**Hand-over after visit: flowerpot moulding plant**

They need a double-track belt conveyor. A robot sets moulded pots across the two tracks, with the sprue hanging between them, and a packer takes them off at the far end. Sister plants will follow: plan on 40 a year.

- **Pots:** base 250 to 280 mm, pitch 300 mm, nine in the queue, 50 kg in all. The sprue is up to 70 mm wide, hangs 100 mm below the belts and must touch nothing.
- **Pace:** 500 pots an hour, moved on one pitch at a time. The loading place must be free within 4 s. Pots may turn 10° at most on the way.
- **Height:** belts anywhere from 850 to 1000 mm above the floor, and within that range the packer's end up to 150 mm higher than the robot's. Fitters change this on site without drilling.
- **Space and mass:** a bay of 3.8 x 0.85 m, anchored to the floor; 160 kg at most, for their lifter.
- **Duty:** two shifts, 4,000 h a year, in warm, dusty air; no greasing. Their own fitters change worn belts, and have no belt-joining tools.
- **Safety:** EN 60204-1, and an emergency stop to ISO 13850 within the packer's reach. In-running nips within reach closed to 5 mm. The robot cell's stop must stop us too.
- **Connections:** 400 V, three phases with neutral, 50 Hz; electrical parts IP54. The robot's cable ends in a 12-pole heavy-duty plug, size 3A, 24 V.
- **Cost:** 4,500 euros to make, wired and tested. They have a cheaper single-track offer on the table.

We are an ordinary conveyor builder: machining, sheet metal, welding, coating and an electrical bench in house. Foundries, moulders, extruders, forges, rubber firms, spring makers and drive wholesalers all deliver to us.

The designer's answer:

**What the pots ask of the machine**

1. **Load and speed.** At friction 0.3, 50 kg needs 50 x 9.81 x 0.3 = 147 N of pull. A rise of 150 mm over 3.3 m adds 22 N, so an 80 mm drum needs 6.8 N m. 500 pots an hour leave 7.2 s a step.
2. **Stand load.** With an estimated 145 kg of machine, the total is 195 kg, or 1,913 N. On an uneven floor two opposite columns may carry it all. Cabinet and drive, some 21 kg, sit about 1.5 m from the middle, toward the drive end, and shift the centre of mass 160 mm. With the stands 1,770 mm apart one column then gets 59%, so each is sized for 1,150 N.

**Keeping two belts in step and the sprue free**

3. **Two lanes 230 mm wide, 90 mm apart, with 200 mm belts.** The belts' inner edges are 120 mm apart, so a 250 mm base rests up to 65 mm on each. The belts stand 2 mm above the profiles, so a pot doesn't drag on them.
4. **One gearmotor for both drums.** With two motors, a 2% difference in speed is 54 mm over 2.7 m. With supports about 200 mm apart, that turns a pot 15°. One motor also saves a second drive and its switchgear. A jaw coupling joins the drum shafts. It is smooth, but a hand in the gap could reach it, so a fixed cover encloses it: a folded sheet in front, above and below, and an angle behind. Two screws in the bridge hold both.
5. **The motor lies along the lane, on a hollow-shaft worm box.** A 123 mm motor doesn't fit in the gap. Set in line with the drums, the motor and even a gearbox as short as 73 mm reach 291 + 73 + 200 mm from the middle; with 325 mm on the sensor side that is 889 mm, too wide for the bay.
6. **180 W, 1370 rpm, ratio 50.** The drums turn at 27.4 rpm and the belts run at 115 mm/s, so a pitch takes 2.6 s. Torque is 1.25 x 50 x 0.62 = 39 N m, which leaves ample reserve for belt drag and jams. Timed steps at fixed speed save a frequency converter.
7. **The drum shafts stay in line.** Each bearing holder has a tenon in a slot of its profile, which sets the height; the one on the motor's side also takes the gearmotor's torque. A dowelled bridge ties the two inner holders. Outer bearings are fixed; inner ones float 1 mm each way.

**A lane that lets an endless belt pass**

8. **Endless belts, 6830 mm.** A joined belt needs tools that the fitters lack. The profiles therefore end 55 mm short of the idler's working axis. With the idler run in, the outline round profile and drums is 2 x 3245 + 2 x 152 = 6,794 mm, and the belt slips off sideways.
9. **Take-up of 80 mm: 55 in, 25 out.** At 0.3% stretch each run pulls 480 N, so each idler sees 960 N and each of its two M5 screws 480 N, or 34 MPa. A key reaches the screws through grooves in the end caps.
10. **Crowned drums.** They are 208 mm wide and fall 0.4 mm in radius over the last 60 mm at each end, to centre the belt. The drive drums carry polyurethane for grip.
11. **Side profiles in extruded 6063-T6.** Folded 3 mm steel with the same flanges, about 188 mm developed, weighs 58 kg for four sides against 25 kg. The machine would reach 178 kg. Sheet of 2 mm would come to some 158 kg, and ledge and slots would be added pieces. The extrusion also brings two T-slots, so sensors can be shifted. About 520 m a year carries the die.
12. **A folded slider bed, not rollers.** Rollers would add dozens of bearings, and the motor has torque to spare. Three sections a lane, in 2 mm galvanised sheet, have their ends turned down so that no cut edge meets the belt.
13. **Nip guards travel with the idlers.** A fixed guard would open up as the belt is tensioned. These ride on the take-up blocks, 4 mm under the belt and about 3 to 4.4 mm from the idler. Troughs close the return rollers to 4 mm. Where the lower run meets each drive drum, inside the belt loop, a fixed sheet is held under the profiles' ledges. Left flat it would stand 9 mm off the belt, so it slopes down to 4 mm, and ends 3.4 to 3.8 mm from the drum.

**Standing level, high or sloping**

14. **Telescopic columns.** Long screw feet alone would be slack over this range. An 80 x 30 x 2 tube slides on a 75 x 25 x 3 post, with holes every 25 mm over 250 mm. The clamp screw's 5.5 mm point carries the load: 1,150 / (5.5 x 3) = 70 MPa on the post's wall. The feet adjust 28 mm, which covers the steps between. At full height 135 mm of post stays inside.
15. **Tilting heads, 15° each way.** A rise of 150 mm over 3,300 mm is 2.6°, and the stands stay upright. A telescopic diagonal braces each stand.

**Making 40 a year**

- **Sand castings, A356:** end caps, head brackets and column heads. At 80 to 160 of each form a year, die-casting tools wouldn't pay. They get 1.5° of draft, and only the mating faces and the idler caps' pockets and key grooves are milled.
- **Sawn steel tube and flat bar, welded and powder coated:** carrier frame, columns, bases and cabinet hanger.
- **Laser-cut sheet, mostly folded:** beds, guards and coupling cover galvanised; sensor and reflector brackets stainless.
- **Milled 6061-T6:** bearing holders and bridge. The bridge's dowel holes are reamed with both holders on one mandrel, so the three stay a set.
- **Turned steel:** drum shafts, idlers and axles. The drive drums' bearing seats are ground after welding, and the lagging is crowned between the same centres.
- **Extruded PVC:** strips that close the outer T-slots.
- **Bought:** gearmotor, coupling, belts, sealed 6204 bearings, return rollers, feet, wall enclosure, switchgear, light barriers and buttons.

**Putting it together**

1. Weld and coat the stands, carrier frame and hanger; join stands and frame.
2. Load the slot nuts, then screw each lane's profiles to cross members and bed; the first cross member's lower screws also hold the drum guard.
3. Fit the drum, its holders, and the idler with its take-ups and nip guard.
4. Run the idler in, slip the belt on and add the caps.
5. Set both lanes on the frame, fit the bridge, set the drums square and tighten the holders.
6. Fit the hanger, return rollers, coupling and its cover, light barriers and strips, then the gearmotor.
7. Wire and hang the cabinet; add buttons and cables.
8. Level, tension, track and test.

**Check against the brief**

- **Load, 50 kg:** met; 6.8 N m needed on the slope, 39 available.
- **Queue of nine:** met; 8 x 300 + 280 = 2,680 mm, with 3,210 mm from the drive's holders to the idler axis.
- **Sprue, 70 x 100 mm:** depth met, with 121 mm from 90 mm behind the drive axis onward. Width to be tested: the narrowest place is 78 mm, between the stop-bar screw heads. That leaves 4 mm a side for the robot's error, belt drift and turning pots together. Add these up first, with the sprue's length from the buyer; button-head screws would give 83 mm.
- **500 an hour, free in 4 s:** met by speed, at 2.6 s. So many direct starts heat the motor, which must be tested, and at 2 million cycles a year wear out the controller's output relay and one contactor, on which the emergency stop also relies. This stays open: a solid-state starter on a transistor output must take over the steps.
- **Turning, 10°:** to be tested. A 0.5 mm difference in drum diameter gives 17 mm, or 5°; slip comes on top. The lagging has no tolerance in the model yet that holds this, and needs one.
- **Height 850 to 1000 mm:** met; 810 to 1060 mm. **Slope of 150 mm:** met; 2.6° of the heads' 15°.
- **Bay, 3.8 x 0.85 m:** met; 3,455 x 753 mm. Four of the feet have anchor lugs.
- **Mass, 160 kg:** not shown yet; the estimate of 145 kg leaves only 9%, so the first machine must be weighed before release.
- **No greasing:** met; the bearings are greased for life and the belts run dry. The gearbox has level and drain plugs, so its oil may need changing. **Two shifts in warm, dusty air:** to be tested, above all the gearbox's life, which its maker must first rate for so many starts.
- **Belt change without joining tools:** met, but slow. Caps, return rollers, coupling with its cover, bridge and everything on the lane's outer side come off first, and that side is unscrewed from frame and hanger and wedged up.
- **Nips, 5 mm:** met as drawn at idlers and return rollers; 4.4 mm at the widest, to be gauged, as folds and hole play may add to it. Open at the drive drums: the sheet ends 8 mm short of each profile's web, and must be widened before reach past the belt's edges is tested. The coupling turns inside a fixed cover, with gaps of about 2 mm.
- **Emergency stop, cell stop, EN 60204-1:** the stop button sits at the packer's end. It and the cell's contacts act through a two-channel safety relay on two contactors. To be tested.
- **Supply and robot plug:** met; 400 V with neutral, and a 12-pole size 3A socket. **IP54:** to be tested.
- **4,500 euros:** not costed; quotes and hours must be summed. The single fixed-speed drive, the sand castings and the bought enclosure serve it.

design.py (build123d, millimetres) builds the pieces and their assembly, and ends with product, the parts list, where each made piece names the folder of its shop programs. Part 1 of 5:

FILE: design.py
"""Double-track belt conveyor: two lanes with 200 mm belts on one underframe, one gearmotor, control cabinet.

x runs across the lanes (the motor is at -x), y along them from the drive nose, z up from the floor.
"""
from math import acos, atan2, cos, degrees, hypot, radians, sin, sqrt, tan

from build123d import *


STEEL, SHAFT_STEEL, FREE_CUTTING = "mild steel S235", "structural steel S355", "free-cutting steel 11SMnPb30"
SHEET_STEEL, GALVANISED, STAINLESS = "steel DC01", "galvanised steel DX51D", "stainless steel 304"
ALUMINIUM, EXTRUSION, CAST_ALUMINIUM = "aluminium 6061-T6", "aluminium 6063-T6", "aluminium A356"
ACETAL, PVC, LAGGING, FOAM = "acetal (POM)", "PVC", "rubber PU", "foam"

# Sand castings: draft in degrees, radius of corners and edges, stock on machined faces
DRAFT, CAST_R, CAST_STOCK = 1.5, 3, 2.5

# Lanes
CENTRES, CAP_L, IDLER_CAP_L, TAKE_UP_IN, TAKE_UP_OUT = 3300, 85, 125, 55, 25
DRUM_Y, IDLER_Y, MIDDLE_Y = CAP_L, CAP_L + CENTRES, CAP_L + CENTRES / 2
PROFILE_END = IDLER_Y - TAKE_UP_IN  # with the idler run in to here, the endless belt passes over the profile and both drums
LENGTH = PROFILE_END + IDLER_CAP_L
LANE_W, LANE_GAP = 230, 90
LANE_X = (LANE_W + LANE_GAP) / 2
HALF_W = LANE_W + LANE_GAP / 2
BELT_TOP, BELT_W, BELT_T = 810, 200, 2
CAP_T, CAP_TOP_R, CAP_LOW_R, CAP_EDGE_R = 9, 22, 72, 4
CAP_PARTING, CAP_JOINT, TONGUE_U, TONGUE_V, TONGUE_L = 5, 1, 30, 32, 75
REBATE_R, CAP_POCKET_FLOOR, CAP_POCKET_R = 4.5, 2.5, 5.5
DRUM_D, DRUM_L, CROWN, CROWN_L = 80, BELT_W + 8, 0.4, 60  # crown 1% of the diameter
DRUM_Z = BELT_TOP - BELT_T - DRUM_D / 2

# Side profile: u runs inward from its outer face, v up from its underside
PROFILE_L, PROFILE_H, PROFILE_T, PROFILE_Z = PROFILE_END - DRUM_Y, 119, 13, 689  # its top is level with the bed, clear of a pot that bridges both belts
WEB_T, HEAD_V, SOLE_W, SOLE_H = 3, 96, 22, 12  # inner side
LEDGE_W, LEDGE_V, LEDGE_T, GUIDE_U, GUIDE_T, GUIDE_V = 34, 54, 4, 10.3, 2, 60  # the ledge, and its lip that guides the take-up
RAMP_W, RAMP_H = 6, 3  # the head falls away beside the belt's edge
DRUM_ROOM_U, DRUM_ROOM_L = 10, 43  # head and ledge are cut back at the drums
SLOT_MOUTH, SLOT_LIP, SLOT_W, SLOT_DEPTH = 8.2, 2.2, 16.5, 9  # T-slot B8
SIDE_SLOT_V, SOLE_SLOT_U = 107, SOLE_W / 2
DRUM_V = DRUM_Z - PROFILE_Z
STRIP_W, STRIP_T = 12, 0.8
STRIP_LEG_L, STRIP_LEG_T, STRIP_BARB, STRIP_ENTRY = 3.8, 0.7, 0.3, 0.1

# Bed, cross members, return rollers and their guards
BED_T, BED_R, BED_FLANGE = 2, 2, 22
BED_W = LANE_W - 2 * PROFILE_T
BED_NOTCH, BED_RELIEF, BED_LIP, BED_LIP_ANGLE, BED_SET_BACK = 25, 0.5, 14, 15, 27
MEMBER_L, MEMBER_T, MEMBER_H, MEMBER_SCREW_U, MEMBER_THREAD_L = BED_W - 2 * BED_T, 12, 60, 28, 12
NIP_FRONT, NIP_BACK, NIP_SPARE = 28, 50, 4  # the nip guard's top, before the idler's axis, and its room to the bed with the idler run in
DRUM_GUARD_FRONT, DRUM_GUARD_BEND, DRUM_GUARD_REAR = 27, 93, 115  # behind the drive drum's axis
BED_Y0, BED_Y1, BED_SECTIONS, BED_JOINT = DRUM_Y + BED_SET_BACK, PROFILE_END - NIP_BACK - NIP_SPARE, 3, 4
BED_PITCH = (BED_Y1 - BED_Y0 + BED_JOINT) / BED_SECTIONS
BED_L, BED_MEMBER_YS = BED_PITCH - BED_JOINT, (78, 916)  # one section, and its two cross members from its drive end
BED_YS = [BED_Y0 + BED_PITCH * k for k in range(BED_SECTIONS)]
MEMBER_YS = [start + y for start in BED_YS for y in BED_MEMBER_YS]
ROLLER_D, ROLLER_L, ROLLER_AXLE_D, ROLLER_AXLE_L = 30, 180, 8, 196
ROLLER_YS = [MIDDLE_Y - 550, MIDDLE_Y + 550]
ROLLER_Z = DRUM_Z - DRUM_D / 2 - BELT_T - ROLLER_D / 2
ROLLER_BLOCK_T, ROLLER_BLOCK_L, ROLLER_BLOCK_H = 16, 40, 20
GUARD_T, GUARD_R, GUARD_V, NIP_GAP = 1.5, 1.5, 2, 4
GUARD_SCREW_U, GUARD_SCREW_V, GUARD_SCREW_L = SOLE_W - ROLLER_BLOCK_T / 2, SOLE_H + ROLLER_BLOCK_H / 2, 8
CAP_SCREW_YS, CAP_SCREW_L, CAP_THREAD_L, BED_SCREW_POCKET = (14, 38), 12, 11, 10

# Drums and bearings
BEARING_BORE, BEARING_D, BEARING_W, BEARING_RACE, BEARING_R = 20, 47, 14, 28.6, 1  # 6204-2RS
SHAFT_SEAT_D, HOUSING_SEAT_D = BEARING_BORE + 0.01, BEARING_D - 0.02  # k6 and N7, for the rings that turn
FIXED_PLAY, FLOAT = 0.1, 1  # each way: a drum's outer bearing is fixed, and its inner one floats
SHAFT_D, SHAFT_NOTCH_D, OUTER_SHOULDER, INNER_SHOULDER = 25, 32, LANE_W / 2 + FIXED_PLAY, LANE_W / 2 + FLOAT
RELIEF_W, RELIEF_DEPTH, RELIEF_R, RELIEF_ANGLE = 2.5, 0.3, 0.8, 15  # undercut DIN 509 E
CENTRE_D, CENTRE_ANGLE = 4, 60  # centre holes DIN 332 A
SLIDE_FIT, LEAD_IN, END_CHAMFER = 0.01, 0.5, 1  # g6
DRUM_TUBE_D, DRUM_TUBE_WALL, PLUG_T, PLUG_SET_BACK, PLUG_VENT_R = 70, 3, 8, 4, 22
DRUM_TUBE_L, LAGGING_BORE = DRUM_L - 2, DRUM_TUBE_D + 0.3  # room for primer and glue
IDLER_BORE, IDLER_SEAT_D, HUB_L, HUB_PRESS = 72, 75, 18, 0.06
AXLE_L, AXLE_FLATS, AXLE_FLAT_L, CIRCLIP_T, CIRCLIP_GROOVE_D, CIRCLIP_GROOVE_W = 223.6, 10, 6.8, 1.2, 19, 1.3
IDLER_BEARING_X, AXLE_WASHER_T, WAVE_FREE = DRUM_L / 2 - 4, 1.5, 3  # a wave spring takes up the idler's tolerances of length
CIRCLIP_X = IDLER_BEARING_X + AXLE_WASHER_T + CIRCLIP_T  # the grooves' outer flanks
KEY, KEY_DEPTH, KEY_HUB_DEPTH = 6, 3.5, 2.8  # DIN 6885

# Take-up: a block slides in each profile's channel, and its screw pushes against a stop bar
BLOCK_U, BLOCK_T, BLOCK_BACK, BLOCK_FRONT, SPINE_V = 3.2, 6.5, 160, 17, 84
FORK_BACK, FORK_V, FORK_R, FORK_PLAY, BLOCK_R = 20, 88, 2, 0.2, 3
FORK_PIN_D, FORK_PIN_L, FORK_PIN_Y = 3, 24, 11.7  # a spring pin shuts the axle in
BOSS_L, BOSS_U, BOSS_THREAD_L = 20, 15.5, 10
NIP_PAD_U, NIP_PAD_V, NIP_PAD_BACK, NIP_PAD_L, NIP_SCREW_YS, NIP_SCREW_V = 14, 64, 70, 24, (-64, -52), 74  # the block's pad for the nip guard
TAKE_UP_D, TAKE_UP_SCREW_L, TAKE_UP_U, TAKE_UP_V = 5, 110, 8, 91
TIP_SEAT = TAKE_UP_SCREW_L - BOSS_L - TAKE_UP_IN - TAKE_UP_OUT  # the stroke ends with the boss on the screw's head
KEY_HOLE, CAP_SPARE, DRAG_SCREW_L, DRAG_TIP_D, DRAG_TIP_L = 6, 4, 5, 2.5, 1
DRAG_SCREW_Y = (BOSS_L - BOSS_THREAD_L) / 2 - BLOCK_BACK
STOP_END_Y = IDLER_Y - BLOCK_BACK - TAKE_UP_IN
TAKE_UP_HEAD_Y = STOP_END_Y - TIP_SEAT + TAKE_UP_SCREW_L
STOP_L, STOP_SCREW_Y, STOP_SCREW_VS, TIP_D, TIP_HOLE = 85, 3105, (68, 88), 4, 5.2
BAR_T, BAR_H = 10, 35

# Drive
HOLDER_T, HOLDER_H, HOLDER_NOSE, HOLDER_TAIL, HOLDER_PAD_T, HOLDER_PAD_L = 16, 60, 42, 90, 24, 45
HOLDER_SCREW_YS, HOLDER_BORE, FLANGE_SCREW_Y, FLANGE_BORE, FLANGE_GRIP = (55, 80), 38, 33, 24, 12
HOLDER_NOSE_R, HOLDER_TAIL_R, HOLDER_HEAD_ROOM = 26, 2, 10
TENON_Y, TENON_L, TENON_W, TENON_H, TENON_PLAY = 57, 62, 16, 2.5, 0.08  # it guides the holder in a slot of the web
TENON_SLOT_L = TENON_L + 2  # the holder slides 1 each way, to set the drum square
BRIDGE_L, BRIDGE_T, BRIDGE_Y = LANE_GAP - 4, 15, HOLDER_TAIL - HOLDER_PAD_L / 2  # it keeps both drum shafts in line
DOWEL_D, DOWEL_L, DOWEL_IN, DOWEL_HOLE_L, DOWEL_PITCH, BRIDGE_THREAD_L = 6, 24, 10, 12, 30, 17
CASE_SCREW_X, CASE_SCREW_Y, CASE_TOP_END, CASE_LOW_END, CASE_THREAD_L = 20, 52, 48, 59, 9  # the coupling's cover, from the coupling's middle
NUT_PLATE, BEARING_COVER_W, FIXED_SEAT_L = (50, 30, 8), 52, BEARING_W + 2 * FIXED_PLAY
COUPLING_D, COUPLING_GAP, COUPLING_HUB_L, SPIDER_T, SPIDER_BORE = 55, 18, 18, 14, 27  # jaw coupling size 24
COUPLING_CLAWS, COUPLING_FLANGE_T, COUPLING_BACK = 4, 4, COUPLING_GAP / 2 + COUPLING_HUB_L
SHELL_L, SHELL_SPLIT, SHELL_SCREW_Y, SHELL_SEAT, SHELL_THREAD_L = 13.5, 1, 17, 9, 13  # half shells under the hubs
SHELL_SCREW_X, SHAFT_GAP = COUPLING_BACK - SHELL_L / 2, COUPLING_GAP + 2 * (COUPLING_FLANGE_T + 1)
COUPLING_KEY_L, COUPLING_KEY_X = 14, 22.5
GEAR_X, GEAR_D, GEAR_FACE, GEAR_HUB, GEAR_CENTRES, GEAR_RATIO = -355, 110, 36.5, 39, 40, 50  # worm box 040
GEAR_BORE, GEAR_SPIGOT, GEAR_PCD, GEAR_KEY_L, GEAR_INPUT_Y, WORM_CASE_R = 18, 60, 75, 56, 76, 22
BREATHER_Y, DRIVE_FLANGE_D, DRIVE_FLANGE_T = 46, 88, 6
DRIVE_FLANGE_L = -HALF_W - HOLDER_T - GEAR_X - GEAR_FACE
NECK_D, NECK_LUG_W, NECK_R, SPIGOT_RECESS = 44, 22, 6, 3  # drive flange
RING_D, RING_T, RING_PCD, RING_HUB_D, RING_HUB_H = 108, 10, 90, 76, 7
COVER_D, COVER_H, COVER_R = 68, 19, 2
COVER_WALL, COVER_BRIM_D, COVER_BRIM_T, COVER_PLAY, COVER_END_PLAY = 3, 74, 3, 0.5, 0.2
MOTOR_Y, MOTOR_Z = DRUM_Y + GEAR_INPUT_Y, DRUM_Z + GEAR_CENTRES
MOTOR_D, MOTOR_L, MOTOR_FLANGE_D, COWL_L = 123, 200, 100, 62
MOTOR_SHAFT_D, MOTOR_SHAFT_L, MOTOR_SPIGOT, MOTOR_PCD = 11, 23, 60, 75  # IEC 63 B14
MOTOR_RPM = 1370
DRUM_TORQUE, PEAK_TORQUE = 39, 70  # N m: 180 W is 1.25 N m, and the worm gives 50 times that at an efficiency of 0.62
LANE_LOAD, BED_FRICTION, BELT_TENSION = 30, 0.3, 480  # kg; N in each run, 8 N a mm of width at 1% and 0.3% of stretch
MOTOR_BOX_Y, MOTOR_BOX_W, MOTOR_BOX_DROP, MOTOR_FLANGE_T = 103, 68, 111, 22
MOTOR_GLAND = (GEAR_X + 13, MOTOR_Y + MOTOR_BOX_Y - MOTOR_BOX_W / 2, MOTOR_Z - 92)
ROTOR_D, ROTOR_Y0, ROTOR_Y1 = 52, 50, 110

# Carrier frame and stands
TUBE_W, TUBE_H, TUBE_WALL, TUBE_R = 30, 50, 2, 3
POST_WALL, POST_R = 3, 4.5  # posts of stands and hanger, on whose walls screws bear
RAIL_L, RAIL_X, RAIL_Z = 2200, HALF_W - TUBE_W / 2, PROFILE_Z - TUBE_H / 2
RAIL_SCREW_YS = [-1020 + 680 * k for k in range(4)]
FRAME_HOLE, ACCESS_HOLE, WELD_NUT_HOLE, RIVET_NUT_HOLE = 7.5, 15, 10.5, 13
FRAME_WASHER_T, FRAME_SPRING_T = 5, 1.5
CARRIER_L, CARRIER_Y = 2 * (HALF_W - TUBE_W), (RAIL_L - TUBE_W) / 2
STAND_YS = [MIDDLE_Y - 885, MIDDLE_Y + 885]
COLUMN_X, COLUMN_W, COLUMN_L = 245, 80, 425
POST_W, POST_T, POST_L, LIFT = 75, 25, 390, 250  # inner tube of the column
LIFT_STEP, LIFT_HOLE, DOG_D, DOG_L, CLAMP_SCREW_L = 25, 6.5, 5.5, 4, 16  # the clamp screw's point stands in a row of holes
CLAMP_FREE_TURNS, CLAMP_OFF_TURNS = 4, 8
FOOT_H, FOOT_TUBE_L, FOOT_Y, PLUG_HEAD = 36, 552, 250, 4
BASE_Z, BASE_TOP = FOOT_H + TUBE_H / 2, FOOT_H + TUBE_H
COLUMN_FOOT = BASE_TOP + 5  # room for the post's weld
COLUMN_TOP, CLAMP_Z = COLUMN_FOOT + COLUMN_L, BASE_TOP + 42
SLIT_W = 10  # in the column's inner face, open at its foot
SLIT_L = 320  # its upper end
LIFT_STOP_D, LIFT_SLOT_W, LIFT_SLOT_L, STOP_NUT_HOLE, STOP_NUT_H = 6, 7, LIFT + 10, 8, 5  # stop screw in the column's back, and its slot in the post
LIFT_SLOT_Z = CLAMP_Z - BASE_TOP + LIFT + (LIFT_STOP_D - LIFT_SLOT_L) / 2  # middle of the slot, above the post's foot
PAD_L, PAD_T, BRACKET_L, BRACKET_T, BRACKET_FLANGE, BRACKET_SCREW_Y = 130, 8, 116, 15, 10, 48
BRACKET_TOP, BRACKET_PARTING = PROFILE_Z - TUBE_H - PAD_T, 4
THRUST_D, THRUST_H, SPOT_FACE_D, SPOT_FACE = 56, 2, 26, 1.5  # the bracket's pad for the head, and the head's seat for the washer
PIVOT_Z, HEAD_R, HEAD_PLUG_L = 554, 36, 40
HEAD_PIN_D, HEAD_PIN_DROP, HEAD_PIN_PITCH = 6, 16, 40  # grooved pins ISO 8740, flush with both faces of the column
HEAD_PLUG_T, HEAD_PLUG_W = TUBE_W - 2 * TUBE_WALL - 1, COLUMN_W - 2 * TUBE_WALL - 0.4
SPIGOT_D, SPIGOT_L, SPIGOT_PLAY, PIVOT_THREAD_L, LOCK_SCREW_X, LOCK_SCREW_DIP, TILT = 30, 12, 0.08, 18.5, -7, 20, 15  # inside of the joint
LUG_W, LUG_T, LUG_H, LUG_HOLE, BRACE_HOLE = 25, 4, 26, 6.3, 6.2
BRACE_W, BRACE_WALL, BRACE_R, BRACE_L, ROD_W, ROD_L, BRACE_EYE, BRACE_CLAMP = 20, 1.5, 2.5, 410, 16, 490, 12, 384
BRACE_X, BRACE_Z0, BRACE_Z1, BRACE_SHIFT = COLUMN_X - TUBE_W / 2 - LUG_H, BASE_Z + TUBE_W / 2 + LUG_H, 446, 2
BRACE_ANGLE = degrees(atan2(BRACE_Z1 - BRACE_Z0, 2 * BRACE_X))

# Cabinet: its origin is the middle of the back wall's outer face
CAB_W, CAB_H, CAB_D, CAB_T, CAB_R = 300, 400, 150, 1.5, 1.5
CAB_X, CAB_Y, CAB_Z = -90, 304, 477
CAB_BODY_D, CAB_LIP, CAB_COLLAR, DOOR_D = 132, 15, 12.5, 15
GASKET_W, GASKET_T = 8, 6
HINGE_X, HINGE_Y, HINGE_Z = CAB_W / 2 - 6.5, -CAB_D + 8, 130  # concealed hinges
HINGE_L, KNUCKLE_D, KNUCKLE_L, KNUCKLE_PLAY, LEAF_T = 40, 8, 20, 0.5, 2.5
PIN_D, PIN_HEAD_D, PIN_HEAD_H = 5, 9, 3  # hinge pins
LOCK_X, LOCK_D, LOCK_FLATS = -CAB_W / 2 + 31, 16, 14
SWITCH_Y, SWITCH_Z, SWITCH_PITCH, SWITCH_PLATE_T = -46, 108, 34, 7
SWITCH_BODY_W, SWITCH_BODY_H, SWITCH_BODY_L, SWITCH_HOLE = 44, 56, 62, 12
SWITCH_POLES, SWITCH_RELEASE, SWITCH_ENTRY = (34, 45, 56), 24, 10  # its clamps, from the wall; the poles' wire entries, behind the shaft
HANGER_XS, HANGER_BOLT_Z, HANGER_HOLE, HANGER_ACCESS = (-135, 120), 160, 8, 16
HANGER_BAR_W, HANGER_BAR_T, HANGER_SCREW_YS = 70, 8, (11, 33)
HANGER_SCREW_XS = [a * LANE_X + b * (LANE_W / 2 - SOLE_SLOT_U) for a in (-1, 1) for b in (-1, 1)]
HANGER_L = PROFILE_Z - HANGER_BAR_T - CAB_Z + CAB_H / 2
DUCT_W, DUCT_H, DUCT_L, DUCT_WALL, DUCT_SCREW_ZS = 30, 38, 348, 1.5, (70, 290)
FLOOR_GLAND_XS, FLOOR_GLAND_Y = (-118, -80), -34
BACK_GLAND_XS, BACK_GLAND_Z = (-52, -22), -183
SOCKET_XS, SOCKET_Y, SOCKET_HOLE, SOCKET_PITCH, SOCKET_DEPTH = (30, 80), -42, 22, 30, 14  # mains inlet and robot socket in the floor
MAINS_POLES, ROBOT_POLES = (5, 2), (12, 3)  # how many, in how many rows
SOCKET_W, SOCKET_FLOOR, SOCKET_MOUTH, PLUG_BACK, HOOD_L, HOOD_WALL = 27, 12, 24, 30, 36, 2
LATCH_ZS, LATCH_PEG_D, LATCH_T = (16, 32), 4, 1
SHELL_STUD, FLOOR_STUD, DOOR_STUD = (-85, -150), (105, -100), (100, -90)  # earth studs: y, z on the left wall; x, y; x, z
STUD_COLLAR, EARTH_LUG_T, BEND_RELIEF = 2, 1, 0.6
SEAL_T, SEAL_SEAT = 2, 1.6  # flat seals under lock, switch, sockets and hanger, free and squeezed
THREAD_SEAL_BORE, THREAD_SEAL_D, THREAD_SEAL_RING_D = 5.8, 13, 20  # the steel ring carries the clamping force
HANGER_Y = CAB_Y + SEAL_SEAT
LOCK_FLANGE, SWITCH_FLANGE, SOCKET_FLANGE, FLANGE_TOP = (34, 34, 4), (66, 66, 5), (40, 28, 5), 4

# Cables, and what holds them
CABLE_D, SENSOR_CABLE_D, FERRULE_L, MARKER_L = 7.1, 4.8, 5, 24
RAIL_HOLE_D, RAIL_HOLE_Z = 14, 13  # the way through each rail's plugs
NEAR_TIE_YS, FAR_TIE_YS = (2930, 590, 450), (3270, 3140, 3010, 2880, 590, 450, 275)
BAR_TIE_XS, BAR_TIE_YS, BAR_TIE_STAGGER, WALL_TIE_ZS = (180, 60, -60), (50, 60), 25, (125, 10, -105)

# Mounting plate: x and z are the cabinet's, heights count from the plate's face
PLATE_W, PLATE_H, PLATE_T, PLATE_Z, STANDOFF_D, STANDOFF_L, STANDOFF_X, STANDOFF_Z = 262, 344, 2, 6, 7.1, 10, 95, 137
PLATE_FACE, STANDOFF_THREAD_L = -CAB_T - STANDOFF_L - PLATE_T, 7.5
STANDOFF_FLANGE_D, STANDOFF_FLANGE_T = 9, 1  # ISO 13918 IT
DIN_W, DIN_H, DIN_L, DIN_X, DIN_ZS = 35, 7.5, 230, -10, (88, -70)  # top-hat rail EN 60715
WAY_W, WAY_H, WAY_WALL, WAY_PITCH, WAY_SLOT, WAY_SILL = 25, 60, 1.2, 12.5, 7, 10  # slotted wiring duct
WAY_ZS, WAY_LS, RISER_X, SCREW_INSET = (165, 10, -150), (225, 225, 112.5), (PLATE_W - WAY_W) / 2, 15
WAY_END, RISER_Z, RISER_L = RISER_X - WAY_W / 2, (WAY_ZS[0] + WAY_ZS[-1]) / 2, WAY_ZS[0] - WAY_ZS[-1] + WAY_W
PLATE_SCREWS = [place for s in (-1, 1) for place in (
    *[(DIN_X + s * (DIN_L / 2 - SCREW_INSET), z) for z in DIN_ZS], (RISER_X, RISER_Z + s * (RISER_L / 2 - 3 * SCREW_INSET)),
    *[(WAY_END - length / 2 + s * (length / 2 - SCREW_INSET), z) for z, length in zip(WAY_ZS, WAY_LS)])]
DOOR_SWITCH_X, DOOR_SWITCH_Z, DOOR_SWITCH_TIP = -120, 47, CAB_D - CAB_T + PLATE_FACE  # its plunger lies on the door
DOOR_SWITCH_W, DOOR_SWITCH_T, DOOR_SWITCH_L, DOOR_SWITCH_PITCH, DOOR_SWITCH_SCREWS, LOOP_PITCH = 30, 16, 40, 20, 20, 14
PLUNGER_D, PLUNGER_L, PLUNGER_OUT, PLUNGER_PRESSED, PLUNGER_SPARE, PLUNGER_COLLAR = 8, 20, 12, 3, 2, 2
UPSTAND_W, UPSTAND_FOOT = 36, 22
UPSTAND_SCREWS = [(DOOR_SWITCH_X + 4, DOOR_SWITCH_Z + s * DOOR_SWITCH_PITCH / 2) for s in (-1, 1)]
TERMINALS, EARTH_TERMINALS, TERMINAL_X, TERMINAL_PITCH, TERMINAL_H, TERMINAL_DEPTH, TERMINAL_ENTRY = 17, 3, -116, 5.2, 44, 40, 20
BRIDGED, END_STOP_W = (11, 14), 6  # the middle blocks of the +24V and the 0V group
TIERS = (15, 29, 42)  # heights of the wire entries above the rail: mains, then two for 24 V
# Width, height, depth, and the clamps of the upper and the lower face, tier by tier
SWITCHGEAR = {
    "Motor breaker": (45, 90, 76, "1 3 5", "2 4 6"),
    "Contactor": (45, 58, 57, "1 3 5 . . / . . . 21 A1", "2 4 6 . . / . . . 22 A2"),
    "Control breaker": (18, 82, 70, "1", "2"),
    "Power supply": (22.5, 90, 84, "/ P1 P2 M1 M2", "L . . N"),
    "Controller": (72, 90, 58, "/ P M I1 I2 I3 I4 I5 I6 I7 I8", "/ C1 Q1 . C2 Q2 . C3 Q3 C4 Q4"),
    "Safety relay": (22.5, 96, 110, "/ S11 S12 S21 S22 / A1 13 23 .", "/ A2 14 24 S34 / 33 34 43 44"),
    "Robot relay": (6.2, 80, 76, "/ A1 / A2", "/ 11 / 14"),
}
# The units of the upper and the lower rail, and their x
RAIL_ROWS = [{"Motor breaker-1": -58, "Contactor-1": -11, "Contactor-2": 36, "Control breaker-1": 69, "Power supply-1": 92},
             {"Robot relay-1": -5, "Robot relay-2": 2, "Controller-1": 42, "Safety relay-1": 90}]

# Light barriers and button box
SENSOR_OUT, SENSOR_OFF, SHELF_L, SHELF_W, SHELF_T, SHELF_H = 35, 50, 130, 50, 2, 26
SHELF_SCREW_YS = (20, 55)  # from its middle, away from the sensor
SHELF_YS, SENSOR_HOLE, SENSOR_DROP, TIE_MOUNT_H = (250, 3320), 18.5, 40, 5
REFLECTOR_YS, TAB_L, TAB_H, TAB_T, TAB_LOW, TAB_SCREW_Y = (473, 3140), 76, 60, 3, 11, 22
STRIP_Y0, STRIP_Y1 = DRUM_Y + HOLDER_TAIL, 2985  # beyond it the slot stays open, so that the removal reflector can be shifted
BOX_L, BOX_W, BOX_H, BOX_BASE_H, BOX_WALL, BOX_Y = 180, 80, 62, 24, 3, 3205
STOP_COLLAR_H, STOP_STROKE, CLEAR_COLLAR_H, CLEAR_STROKE, RESET_COLLAR_H, BUTTON_WELL = 6, 4, 10, 3, 2, 16
BOX_X = -HALF_W - 1 - BOX_W / 2
BUTTON_PITCH, BUTTON_HOLE, BOX_GLAND_Z, BEND_GUARD_L, CONTACT_L = 50, 22.5, 27, 62, 20
BOX_PLATE_T, BOX_PLATE_L, BOX_SCREW_X, BOX_SCREW_Y = 3, 160, 25, 60

# Screws: head diameter, head height, key
CAP_HEAD = {4: (7, 4, 3), 5: (8.5, 5, 4), 6: (10, 6, 5), 8: (13, 8, 6), 10: (16, 10, 8)}
BUTTON_HEAD = {3: (5.7, 1.65, 2), 4: (7.6, 2.2, 2.5), 5: (9.5, 2.75, 3), 6: (10.5, 3.3, 4)}
HEX_HEAD = {5: (8, 3.5), 6: (10, 4), 8: (13, 5.3), 10: (16, 6.4)}
PITCH = {3: 0.5, 4: 0.7, 5: 0.8, 6: 1, 8: 1.25, 10: 1.5}
CLEARANCE = {3: 3.4, 4: 4.5, 5: 5.5, 6: 6.6, 8: 9, 10: 11}
COUNTERBORE = {6: 11, 8: 15}
CLINCH = {4: (5.4, 7.9, 2), 6: (8.7, 11, 4)}  # clinch nuts: shank, body, height
WIDE_CLEARANCE = {5: 6, 6: 7}  # across bends and welds
PANEL_PLAY, VENT_D = 0.4, 5  # round glands and lock; vents for welding
EDGE_BREAK = 0.4  # on cut edges that a hand meets
RUN_OUT, DRILL_POINT = 3, 118  # pitches drilled past a blind thread; the drill's angle
NUT_M6_H, SPRING_WASHER_T, CONTACT_WASHER_T = 5.2, 2.5, 1.2

UP = (Align.CENTER, Align.CENTER, Align.MIN)
DOWN = (Align.CENTER, Align.CENTER, Align.MAX)
CUT = Mode.SUBTRACT
X, Y, Z = Vector(1, 0, 0), Vector(0, 1, 0), Vector(0, 0, 1)


# ---------------------------------------------------------------- Sketches and places
def facing(point, way, across=None):
    """A plane at the point, with its z along the way."""
    return Plane(origin=point, z_dir=way, x_dir=across or (Y if abs(Vector(way).X) > 0.5 else X))


def toward(point, way, across=None):
    return facing(point, way, across).location


def outline(points, plane=Plane.XZ):
    """A closed outline; a third number rounds that corner."""
    if sum(a[0] * b[1] - a[1] * b[0] for a, b in zip(points, [*points[1:], points[0]])) < 0:
        points = points[::-1]
    with BuildSketch(plane) as sketch:
        Polygon(*[p[:2] for p in points], align=None)
        for u, v, radius in (p for p in points if len(p) == 3):
            fillet(sketch.vertices().sort_by_distance((u, v, 0))[0], radius)
    return sketch.sketch


def drafted(sketch, height):
    """One half of a casting, drawn along x from its outline in the parting."""
    parting = Plane(sketch.face().center(), z_dir=X * height)
    with BuildPart() as part:
        extrude(sketch, abs(height), parting.z_dir)
        draft(part.faces().sort_by(Axis.X)[1:-1], parting, DRAFT)
    return part.part


def both_sides(half):
    """The points of a half outline, and their mirror images."""
    return [*half, *[(-p[0], *p[1:]) for p in reversed(half)]]


def tube_section(width, height, wall, radius, plane=Plane.XY):
    with BuildSketch(plane) as sketch:
        RectangleRounded(width, height, radius)
        RectangleRounded(width - 2 * wall, height - 2 * wall, radius - wall, mode=CUT)
    return sketch.sketch


def keyed_bore(bore, plane, key=KEY, depth=KEY_HUB_DEPTH):
    with BuildSketch(plane) as sketch:
        Circle(bore / 2)
        Rectangle(key, bore / 2 + depth, align=(Align.CENTER, Align.MIN))
    return sketch.sketch


def hexagon(flats, plane=Plane.XY):
    with BuildSketch(plane) as sketch:
        RegularPolygon(flats / 2, 6, major_radius=False)
    return sketch.sketch


def corners(circle):
    """Four holes at 45 degrees on a circle."""
    return [(a * circle / sqrt(8), b * circle / sqrt(8)) for a in (-1, 1) for b in (-1, 1)]


def screw_hole(d, depth=None):
    """A clearance hole for that thread, at the places in use."""
    Hole(CLEARANCE[d] / 2, depth)


def deburred_hole(d, depth=None):
    """A hole with a broken edge, at the places in use."""
    CounterSinkHole(d / 2, d / 2 + EDGE_BREAK, depth, 90)


def through_thread(d, wall=None):
    Hole(d / 2, wall)


def tapped_hole(d, depth):
    """A blind thread with its core hole, at the places in use."""
    Hole(d / 2, depth)
    Hole((d - PITCH[d]) / 2, depth + RUN_OUT * PITCH[d])


T_SLOT = both_sides([(SLOT_MOUTH / 2, 0), (SLOT_MOUTH / 2, SLOT_LIP), (SLOT_W / 2, SLOT_LIP),
                     (SLOT_W / 2, SLOT_DEPTH - (SLOT_W - SLOT_MOUTH) / 2), (SLOT_MOUTH / 2, SLOT_DEPTH)])


# ---------------------------------------------------------------- Standard parts
def make_cap_screw(d, length):
    head, height, key = CAP_HEAD[d]
    with BuildPart() as part:
        revolve(outline([(0, -length), (d / 2 - 0.5, -length), (d / 2, 0.5 - length), (d / 2, 0), (head / 2, 0),
                         (head / 2, 0.9 * height), (0.45 * head, height), (0, height)]), Axis.Z)
        extrude(hexagon(key, Plane.XY.offset(height)), -0.55 * height, mode=CUT)
    return part.part


def make_button_screw(d, length):
    head, height, key = BUTTON_HEAD[d]
    with BuildPart() as part:
        revolve(outline([(0, -length), (d / 2 - 0.5, -length), (d / 2, 0.5 - length), (d / 2, 0), (head / 2, 0),
                         (head / 2, 0.15 * height), (0.45 * head, 0.4 * height), (0.23 * head, height), (0, height)]), Axis.Z)
        extrude(hexagon(key, Plane.XY.offset(height)), -0.6 * height, mode=CUT)
    return part.part


def make_hex_bolt(d, length):
    flats, height = HEX_HEAD[d]
    with BuildPart() as part:
        Cylinder(d / 2, length, align=DOWN)
        chamfer(part.edges().sort_by(Axis.Z)[0], 0.6)
        extrude(hexagon(flats), height)
    return part.part


def make_set_screw(d, length, point_d, point_l):
    """With a cylindrical point, which counts in its length."""
    root, neck = (d - 1.2 * PITCH[d]) / 2, point_l - length
    with BuildPart() as part:
        revolve(outline([(0, -length), (point_d / 2, -length), (point_d / 2, neck), (root, neck), (d / 2, neck + d / 2 - root), (d / 2, 0), (0, 0)]), Axis.Z)
        extrude(hexagon(d / 2), -d / 2, mode=CUT)
    return part.part


def make_stud(d, length):
    with BuildPart() as part:
        Cylinder(d / 2, length, align=DOWN)
        chamfer(part.edges().filter_by(GeomType.CIRCLE), 0.5)
    return part.part


def make_dowel(d, length):
    with BuildPart() as part:
        Cylinder(d / 2, length, align=UP)
        chamfer(part.edges().filter_by(GeomType.CIRCLE), 0.6)
    return part.part


def make_grooved_pin(length):
    with BuildPart() as part:
        Cylinder(PIN_D / 2, length, align=DOWN)
        chamfer(part.edges().sort_by(Axis.Z)[0], LEAD_IN)
        Cylinder(PIN_HEAD_D / 2, PIN_HEAD_H, align=UP)
        fillet(part.edges().sort_by(Axis.Z)[-1], 0.9 * PIN_HEAD_H)
    return part.part


def make_nut(d, flats, height):
    with BuildPart() as part:
        extrude(hexagon(flats), height)
        Hole(d / 2)
    return part.part


def make_nylon_nut():
    with BuildPart() as part:
        extrude(hexagon(10), NUT_M6_H)
        Cylinder(4.5, 7, align=UP)
        Hole(3)
    return part.part


def make_ring(bore, outside, height):
    """A washer or a standoff."""
    with BuildPart() as part:
        Cylinder(outside / 2, height, align=UP)
        Hole(bore / 2)
    return part.part


def make_bearing_ring(seat, race):
    """A ring of the 6204, with rounded corners on its seat."""
    with BuildPart() as part:
        revolve(outline([(race / 2, 0), (seat / 2, 0, BEARING_R), (seat / 2, BEARING_W, BEARING_R), (race / 2, BEARING_W)]), Axis.Z)
    return part.part


def make_clinch_nut(d):
    shank, body, height = CLINCH[d]
    with BuildPart() as part:
        revolve(outline([(d / 2, -0.9), (shank / 2, -0.9), (shank / 2, 0), (body / 2, 0), (body / 2, height), (d / 2, height)]), Axis.Z)
    return part.part


def make_slot_nut():
    """Sliding nut B8, M6; z = 0 is the profile's face, and the slot runs along y."""
    with BuildPart() as part:
        extrude(outline(both_sides([(3.9, -0.6), (3.9, -SLOT_LIP), (8, -SLOT_LIP), (8, -4.6), (4.4, -8.2)])), 10, both=True)
        Hole(3)
        with Locations((0, 7, 1.5 - SLOT_DEPTH)):  # its sprung ball keeps it in place
            Sphere(1.5)
    return part.part


def make_key(length):
    with BuildPart() as part:
        with BuildSketch():
            SlotOverall(length, KEY)
        extrude(amount=KEY)
    return part.part


def make_circlip():
    with BuildPart() as part:
        with BuildSketch():
            Circle(12.5)
            Circle(CIRCLIP_GROOVE_D / 2, mode=CUT)
            Rectangle(3, 13, align=(Align.CENTER, Align.MIN), mode=CUT)
        extrude(amount=CIRCLIP_T)
    return part.part


def make_gland(thread, flats, height, cable):
    with BuildPart() as part:
        revolve(outline([(0, -8), (thread / 2, -8), (thread / 2, 0), (0.4 * flats, 0), (0.4 * flats, 5.5), (flats / 2 - 0.2, 5.5),
                         (flats / 2 - 0.2, height, 4), (0, height)]), Axis.Z)
        extrude(hexagon(flats), 3.5)
        extrude(hexagon(flats, Plane.XY.offset(5.5)), height - 12)
        Hole(cable / 2)
    return part.part


# ---------------------------------------------------------------- Lanes
def make_side_profile_left():
    """x = u, z = v; y = 0 at the drive end."""
    with BuildPart() as part:
        extrude(outline([(0, 0, 2), (SOLE_W, 0, 1), (SOLE_W, SOLE_H, 1), (WEB_T, SOLE_H), (WEB_T, LEDGE_V - LEDGE_T, 1),
                         (LEDGE_W, LEDGE_V - LEDGE_T, 1), (LEDGE_W, LEDGE_V, 1), (GUIDE_U + GUIDE_T, LEDGE_V), (GUIDE_U + GUIDE_T, GUIDE_V, 0.5),
                         (GUIDE_U, GUIDE_V, 0.5), (GUIDE_U, LEDGE_V), (WEB_T, LEDGE_V), (WEB_T, HEAD_V), (PROFILE_T, HEAD_V, 0.5),
                         (PROFILE_T, PROFILE_H - RAMP_H, 1), (PROFILE_T - RAMP_W, PROFILE_H, 4), (0, PROFILE_H, CAP_EDGE_R)]), -PROFILE_L)
        extrude(outline([(depth, SIDE_SLOT_V + side) for side, depth in T_SLOT]), -PROFILE_L, mode=CUT)
        extrude(outline([(SOLE_SLOT_U + side, depth) for side, depth in T_SLOT]), -PROFILE_L, mode=CUT)
        with Locations(*[(DRUM_ROOM_U, y, LEDGE_V - LEDGE_T) for y in (0, PROFILE_L)]):
            Box(LEDGE_W, 2 * DRUM_ROOM_L, PROFILE_H, align=(Align.MIN, Align.CENTER, Align.MIN), mode=CUT)
        for y, s in ((0, 1), (PROFILE_L, -1)):  # the outer face's sawn edges, at the caps' joints
            extrude(outline([(0, y), (EDGE_BREAK, y), (0, y + s * EDGE_BREAK)], Plane.XY), PROFILE_H, mode=CUT)
        with Locations(facing((0, 0, DRUM_V), -X)):
            Hole(SHAFT_NOTCH_D / 2, WEB_T)
        with BuildSketch(facing((0, TENON_Y, DRUM_V), X)):  # behind the bearing holder
            SlotOverall(TENON_SLOT_L, TENON_W)
        extrude(amount=WEB_T, mode=CUT)
        with Locations(*[facing((0, STOP_SCREW_Y - DRUM_Y, v), -X) for v in STOP_SCREW_VS]):
            screw_hole(6, WEB_T)
        with Locations(*[facing((0, y - DRUM_Y, SIDE_SLOT_V), -X) for y in MEMBER_YS]):  # behind the cover strip
            screw_hole(5, PROFILE_T)
            Hole(BED_SCREW_POCKET / 2, SLOT_DEPTH)
        with Locations(*[(MEMBER_SCREW_U, y - DRUM_Y, LEDGE_V) for y in MEMBER_YS]):
            screw_hole(5, LEDGE_T)
        with Locations(*[(SOLE_SLOT_U, y, SOLE_H) for y in (*CAP_SCREW_YS, *[PROFILE_L - y for y in CAP_SCREW_YS], *[y - DRUM_Y for y in ROLLER_YS])]):
            screw_hole(4, SOLE_H - SLOT_DEPTH)
    return part.part


def make_side_profile_right():
    with BuildPart() as part:
        mirror(make_side_profile_left(), Plane.YZ)
    return part.part


def cover_strip(length):
    """Snaps behind the lips of the side slot, and peels out over barbs of 45 degrees; x = u, y along it."""
    leg = SLOT_MOUTH / 2
    half = [(STRIP_W / 2 - 0.5, -STRIP_T), (STRIP_W / 2, 0), (leg, 0), (leg, SLOT_LIP), (leg + STRIP_BARB, SLOT_LIP + STRIP_BARB),
            (leg - STRIP_ENTRY, STRIP_LEG_L), (leg - STRIP_LEG_T, STRIP_LEG_L), (leg - STRIP_LEG_T, 0)]
    with BuildPart() as part:
        extrude(outline([(depth, side) for side, depth in both_sides(half)]), -length)
    return part.part


def make_inner_strip():
    return cover_strip(PROFILE_END - STRIP_Y0)


def make_drive_end_strip():
    return cover_strip(REFLECTOR_YS[0] - TAB_L / 2 - STRIP_Y0)


def make_motor_side_strip():
    return cover_strip(STRIP_Y1 - REFLECTOR_YS[0] - TAB_L / 2)


def make_idler_end_strip():
    return cover_strip(PROFILE_END - REFLECTOR_YS[1] - TAB_L / 2)


def make_sensor_side_strip():
    return cover_strip(SHELF_YS[1] - SHELF_YS[0] - SHELF_L)


def make_cross_member():
    with BuildPart() as part:
        Box(MEMBER_L, MEMBER_T, MEMBER_H, align=UP)
        with Locations(*[facing((s * MEMBER_L / 2, 0, SIDE_SLOT_V - LEDGE_V), s * X) for s in (-1, 1)],
                       *[facing((s * (LANE_W / 2 - MEMBER_SCREW_U), 0, 0), -Z) for s in (-1, 1)]):
            tapped_hole(5, MEMBER_THREAD_L)
    return part.part


def make_slider_bed():
    """One section of the shallow channel under the top run; z = 0 is its top, y = 0 its drive end. Both ends are turned down, so that no cut edge meets the belt."""
    side, end, middle, dip = BED_W / 2, BED_L / 2, (0, BED_L / 2, 0), radians(BED_LIP_ANGLE)
    knee, drop = end - BED_LIP * cos(dip), BED_LIP * sin(dip)
    with BuildPart() as part:
        extrude(outline(both_sides([(side, 0, BED_R + BED_T), (side, -BED_FLANGE), (side - BED_T, -BED_FLANGE), (side - BED_T, -BED_T, BED_R)]),
                        facing(middle, -Y)), end - BED_NOTCH, both=True)  # the flanges stop short of the drums
        extrude(outline(both_sides([(knee, 0, BED_R + BED_T), (end, -drop), (end - BED_T * sin(dip), -drop - BED_T * cos(dip)),
                                    (knee - BED_T * tan(dip / 2), -BED_T, BED_R)]), facing(middle, X)), side - BED_R - BED_T - BED_RELIEF, both=True)
        with Locations(*[facing((0, y, PROFILE_Z + SIDE_SLOT_V - BELT_TOP + BELT_T), X) for y in BED_MEMBER_YS]):
            Hole(WIDE_CLEARANCE[5] / 2, BED_W)
    return part.part


def make_belt():
    with BuildPart() as part:  # flat across the crowns and without sag
        with BuildSketch(Plane.YZ):
            SlotCenterToCenter(CENTRES, DRUM_D + 2 * BELT_T)
            SlotCenterToCenter(CENTRES, DRUM_D, mode=CUT)
        extrude(amount=BELT_W / 2, both=True)
    return part.part


def cap_casting(length, notched=False):
    """x = u, z = v; the nose points to -y, and the tongue reaches into the profile, under the belt's lower run."""
    parting, root = Plane.YZ.offset(CAP_PARTING), CAP_LOW_R - CAP_L
    nose = [(-CAP_JOINT, PROFILE_H), (-length, PROFILE_H, CAP_TOP_R), (-length, 0, CAP_LOW_R)]
    tip = [(TONGUE_L, 0, CAST_R), (TONGUE_L, TONGUE_V, CAST_R)]

    def cheek(*rear):
        with BuildSketch(parting) as sketch:
            add(outline([*nose, *rear], Plane.XY))
            if notched:  # round the drum's shaft
                with Locations((0, DRUM_V)):
                    Circle(SHAFT_NOTCH_D / 2, mode=CUT)
        return sketch.sketch

    with BuildPart() as part:
        add(drafted(cheek((-CAP_JOINT, 0)), -CAP_PARTING))
        fillet([e for e in part.faces().sort_by(Axis.X)[0].edges() if e.center().Y < -SHAFT_NOTCH_D or e.center().Z < 1], CAP_EDGE_R)
        add(drafted(cheek((-CAP_JOINT, 0)), CAP_T - CAP_PARTING))
        add(drafted(outline([(root, 0), *tip, (root, TONGUE_V)], parting), TONGUE_U - CAP_PARTING))
        fillet(part.edges().sort_by_distance((CAP_T, root / 2, TONGUE_V))[0], CAST_R)
        add(drafted(cheek(*tip, (-CAP_JOINT, TONGUE_V, CAST_R)), CAP_T - CAP_PARTING))
        cove = [(CAP_PARTING, -CAP_JOINT, CAST_R), (CAP_PARTING, CAST_R), (CAP_T, 0), (CAP_PARTING, root / 2), (CAP_JOINT, -CAP_JOINT)]
        extrude(outline(cove, Plane.XY.offset(CAP_EDGE_R)), TONGUE_V - CAP_EDGE_R - CAP_JOINT)
        extrude(outline([(CAP_T, root), (TONGUE_U, root), (TONGUE_U, -CAST_R), (CAP_T, root + CAST_R, CAST_R)], Plane.XY), TONGUE_V + CAST_R, mode=CUT)
    return part.part


def end_cap(casting):
    """The rebate under the tongue lies on the profile's sole and against its end; two screws hold it from the sole's slot."""
    wall = SOLE_W + REBATE_R
    with BuildPart() as part:
        add(casting)
        extrude(outline([(0, 0), (wall, 0, REBATE_R), (wall, TONGUE_L), (0, TONGUE_L)], Plane.XY), SOLE_H, mode=CUT)
        with Locations(*[facing((SOLE_SLOT_U, y, SOLE_H), -Z) for y in CAP_SCREW_YS]):
            tapped_hole(4, CAP_THREAD_L)
    return part.part


def make_drive_cap_left():
    return end_cap(cap_casting(CAP_L, notched=True))


def make_drive_cap_right():
    with BuildPart() as part:
        mirror(make_drive_cap_left(), Plane.YZ)
    return part.part


def cap_pocket_outline():
    """The take-up block stays clear of the idler cap over the whole stroke."""
    end, low = -TAKE_UP_IN - TAKE_UP_OUT - BLOCK_FRONT - CAP_SPARE, LEDGE_V - 1
    return outline([(0, low), (0, HEAD_V), (end, HEAD_V, CAP_POCKET_R), (end, low, CAP_POCKET_R)], Plane.YZ.offset(CAP_POCKET_FLOOR))


def make_idler_cap_right():
    with BuildPart() as part:
        add(end_cap(cap_casting(IDLER_CAP_L)))
        extrude(cap_pocket_outline(), CAP_T, mode=CUT)
        with Locations((TAKE_UP_U - KEY_HOLE / 2, 0, TAKE_UP_V)):  # a key reaches the take-up screw through a groove in the nose
            Box(KEY_HOLE, IDLER_CAP_L, KEY_HOLE, align=(Align.MIN, Align.MAX, Align.CENTER), mode=CUT)
    return part.part


def make_idler_cap_left():
    with BuildPart() as part:
        mirror(make_idler_cap_right(), Plane.YZ)
    return part.part


def make_return_roller():
    with BuildPart() as part:
        Cylinder(ROLLER_D / 2, ROLLER_L)
        chamfer(part.edges().filter_by(GeomType.CIRCLE), 1)
        Cylinder(7, LANE_W - 2 * SOLE_W - 1)
        Hole(ROLLER_AXLE_D / 2 + 0.03)
    return part.part


def make_return_roller_axle():
    with BuildPart() as part:
        Cylinder(ROLLER_AXLE_D / 2, ROLLER_AXLE_L)
    return part.part


def make_roller_block():
    """x = u; stands on the profile's sole."""
    with BuildPart() as part:
        with Locations((SOLE_W, 0, 0)):
            Box(ROLLER_BLOCK_T, ROLLER_BLOCK_L, ROLLER_BLOCK_H, align=(Align.MAX, Align.CENTER, Align.MIN))
        with Locations(facing((SOLE_W, 0, ROLLER_Z - PROFILE_Z - SOLE_H), X)):
            Hole(ROLLER_AXLE_D / 2 + 0.05, SOLE_W - (LANE_W - ROLLER_AXLE_L) / 2 + 0.3)
        with Locations((SOLE_SLOT_U, 0, 0)):
            through_thread(4)
        with Locations(*[facing((GUARD_SCREW_U, s * ROLLER_BLOCK_L / 2, GUARD_SCREW_V - SOLE_H), s * Y) for s in (-1, 1)]):
            tapped_hole(4, GUARD_SCREW_L)
    return part.part

def make_roller_guard():
    """A trough round the return roller, whose edges end close under the belt; z = v, and its ears lie on the roller blocks."""
    inside, outside = ROLLER_BLOCK_L / 2, ROLLER_BLOCK_L / 2 + GUARD_T
    edge, ear = ROLLER_Z + ROLLER_D / 2 - NIP_GAP - PROFILE_Z, LANE_W / 2 - SOLE_W + ROLLER_BLOCK_T
    with BuildPart() as part:
        half = [(outside, GUARD_V, GUARD_R + GUARD_T), (outside, edge), (inside, edge), (inside, GUARD_V + GUARD_T, GUARD_R)]
        extrude(outline(both_sides(half), Plane.YZ), ear, both=True)
        with GridLocations(2 * ear, 0, 2, 1):  # room for the profiles' soles
            Box(2 * ear - ROLLER_L, 2 * outside, SOLE_H + 1, align=UP, mode=CUT)
        fillet([e for e in part.edges().filter_by(Axis.Y) if e.center().Z > SOLE_H], GUARD_R)
        with Locations(*[facing((s * (LANE_W / 2 - GUARD_SCREW_U), 0, GUARD_SCREW_V), Y) for s in (-1, 1)]):
            screw_hole(4)
    return part.part


# ---------------------------------------------------------------- Drums and take-ups
def shoulder(s, reach):
    """From the shaft's body down to a bearing seat, through its undercut."""
    root, end = SHAFT_SEAT_D / 2 - RELIEF_DEPTH, reach + RELIEF_W
    return [(SHAFT_D / 2, s * reach), (root, s * reach, RELIEF_R), (root, s * (end - RELIEF_DEPTH / tan(radians(RELIEF_ANGLE)))), (SHAFT_SEAT_D / 2, s * end)]


def drum_shaft(outer_end):
    """Along z from the lane's middle; the coupling is at +z, and the keyways face +y."""
    end, seat = LANE_X - SHAFT_GAP / 2, SHAFT_SEAT_D / 2
    with BuildPart() as part:
        revolve(outline([(0, end), (seat - LEAD_IN, end), (seat, end - LEAD_IN), *reversed(shoulder(1, INNER_SHOULDER)), *shoulder(-1, OUTER_SHOULDER), *outer_end]), Axis.Z)
        with Locations(facing((0, 0, end), -Z), facing((0, 0, outer_end[-1][1]), Z)):
            Cone(CENTRE_D / 2, 0, CENTRE_D / 2 / tan(radians(CENTRE_ANGLE / 2)), align=UP, mode=CUT)
        with BuildSketch(facing((0, seat - KEY_DEPTH, LANE_X - COUPLING_KEY_X), Y, Z)):
            SlotOverall(COUPLING_KEY_L, KEY)
        extrude(amount=KEY, mode=CUT)
    return part.part


def make_drive_shaft():
    middle, seat = GEAR_X + LANE_X, (GEAR_BORE - SLIDE_FIT) / 2
    step, end = middle + GEAR_HUB + 1, middle - GEAR_HUB
    with BuildPart() as part:
        add(drum_shaft([(SHAFT_SEAT_D / 2, step + END_CHAMFER), (seat, step), (seat, end + END_CHAMFER), (seat - END_CHAMFER, end), (0, end)]))
        with BuildSketch(facing((0, seat - KEY_DEPTH, middle), Y, Z)):
            SlotOverall(GEAR_KEY_L, KEY)
        extrude(amount=KEY, mode=CUT)
    return part.part


def make_driven_shaft():
    end, seat = -OUTER_SHOULDER - BEARING_W - END_CHAMFER, SHAFT_SEAT_D / 2
    return drum_shaft([(seat, end + END_CHAMFER), (seat - END_CHAMFER, end), (0, end)])


def make_drum_tube():
    with BuildPart() as part:
        Cylinder(DRUM_TUBE_D / 2, DRUM_TUBE_L)
        Hole(DRUM_TUBE_D / 2 - DRUM_TUBE_WALL)
    return part.part


def make_drum_plug():
    with BuildPart() as part:
        Cylinder(DRUM_TUBE_D / 2 - DRUM_TUBE_WALL - 0.1, PLUG_T)
        Hole(SHAFT_D / 2 + 0.05)
        chamfer(part.edges().filter_by(GeomType.CIRCLE), LEAD_IN)
        with Locations((PLUG_VENT_R, 0)):  # vent for welding
            Hole(VENT_D / 2)
    return part.part


CROWNED = [(DRUM_D / 2 - CROWN, -DRUM_L / 2), (DRUM_D / 2, CROWN_L - DRUM_L / 2), (DRUM_D / 2, DRUM_L / 2 - CROWN_L), (DRUM_D / 2 - CROWN, DRUM_L / 2)]


def make_drum_lagging():
    """The end at -z goes on first, and its lead-in rides up on the glue."""
    bore, end = LAGGING_BORE / 2, DRUM_L / 2
    with BuildPart() as part:
        revolve(outline([*CROWNED, (bore, end), (bore, END_CHAMFER - end), (bore + END_CHAMFER, -end)]), Axis.Z)
    return part.part


def make_idler_tube():
    floor, seat, end = IDLER_BEARING_X - HUB_L, IDLER_SEAT_D / 2, DRUM_L / 2
    bore = [(seat + LEAD_IN, end), (seat, end - 3 * LEAD_IN), (seat, floor), (IDLER_BORE / 2, floor)]
    with BuildPart() as part:
        revolve(outline([*CROWNED, *bore, *[(r, -z) for r, z in reversed(bore)]]), Axis.Z)
    return part.part


def make_idler_hub():
    """Pressed into the tube; z = 0 is its outer face."""
    with BuildPart() as part:
        Cylinder((IDLER_SEAT_D + HUB_PRESS) / 2, HUB_L, align=DOWN)
        chamfer(part.edges().sort_by(Axis.Z)[0], LEAD_IN)
        CounterBoreHole(HOLDER_BORE / 2, HOUSING_SEAT_D / 2, BEARING_W)  # housing seat 6204
        chamfer(part.edges().group_by(Axis.Z)[-1], LEAD_IN)
    return part.part


def make_idler_axle():
    with BuildPart() as part:
        Cylinder((BEARING_BORE - SLIDE_FIT) / 2, AXLE_L)
        chamfer(part.edges().filter_by(GeomType.CIRCLE), LEAD_IN)
        for s in (-1, 1):
            near, far = s * (CIRCLIP_X - CIRCLIP_GROOVE_W), s * CIRCLIP_X  # groove DIN 471
            revolve(outline([(CIRCLIP_GROOVE_D / 2, near), (BEARING_BORE, near), (BEARING_BORE, far), (CIRCLIP_GROOVE_D / 2, far)]), Axis.Z, mode=CUT)
            with Locations(*[(0, side * (AXLE_FLATS / 2 + 5), s * AXLE_L / 2) for side in (-1, 1)]):
                Box(BEARING_BORE, 10, 2 * AXLE_FLAT_L, mode=CUT)
    return part.part


def take_up_outline():
    """The block without its fork; the spine lies low, so that the screw's head passes over it."""
    low, spine, fork, high, boss = LEDGE_V + 0.1 - DRUM_V, SPINE_V - DRUM_V, FORK_V - DRUM_V, HEAD_V - 0.2 - DRUM_V, BOSS_L - BLOCK_BACK
    return outline([(-BLOCK_BACK, low), (BLOCK_FRONT, low), (BLOCK_FRONT, fork), (-FORK_BACK, fork), (-FORK_BACK, spine, BLOCK_R),
                    (boss, spine, BLOCK_R), (boss, high), (-BLOCK_BACK, high)], Plane.YZ.offset(BLOCK_U))
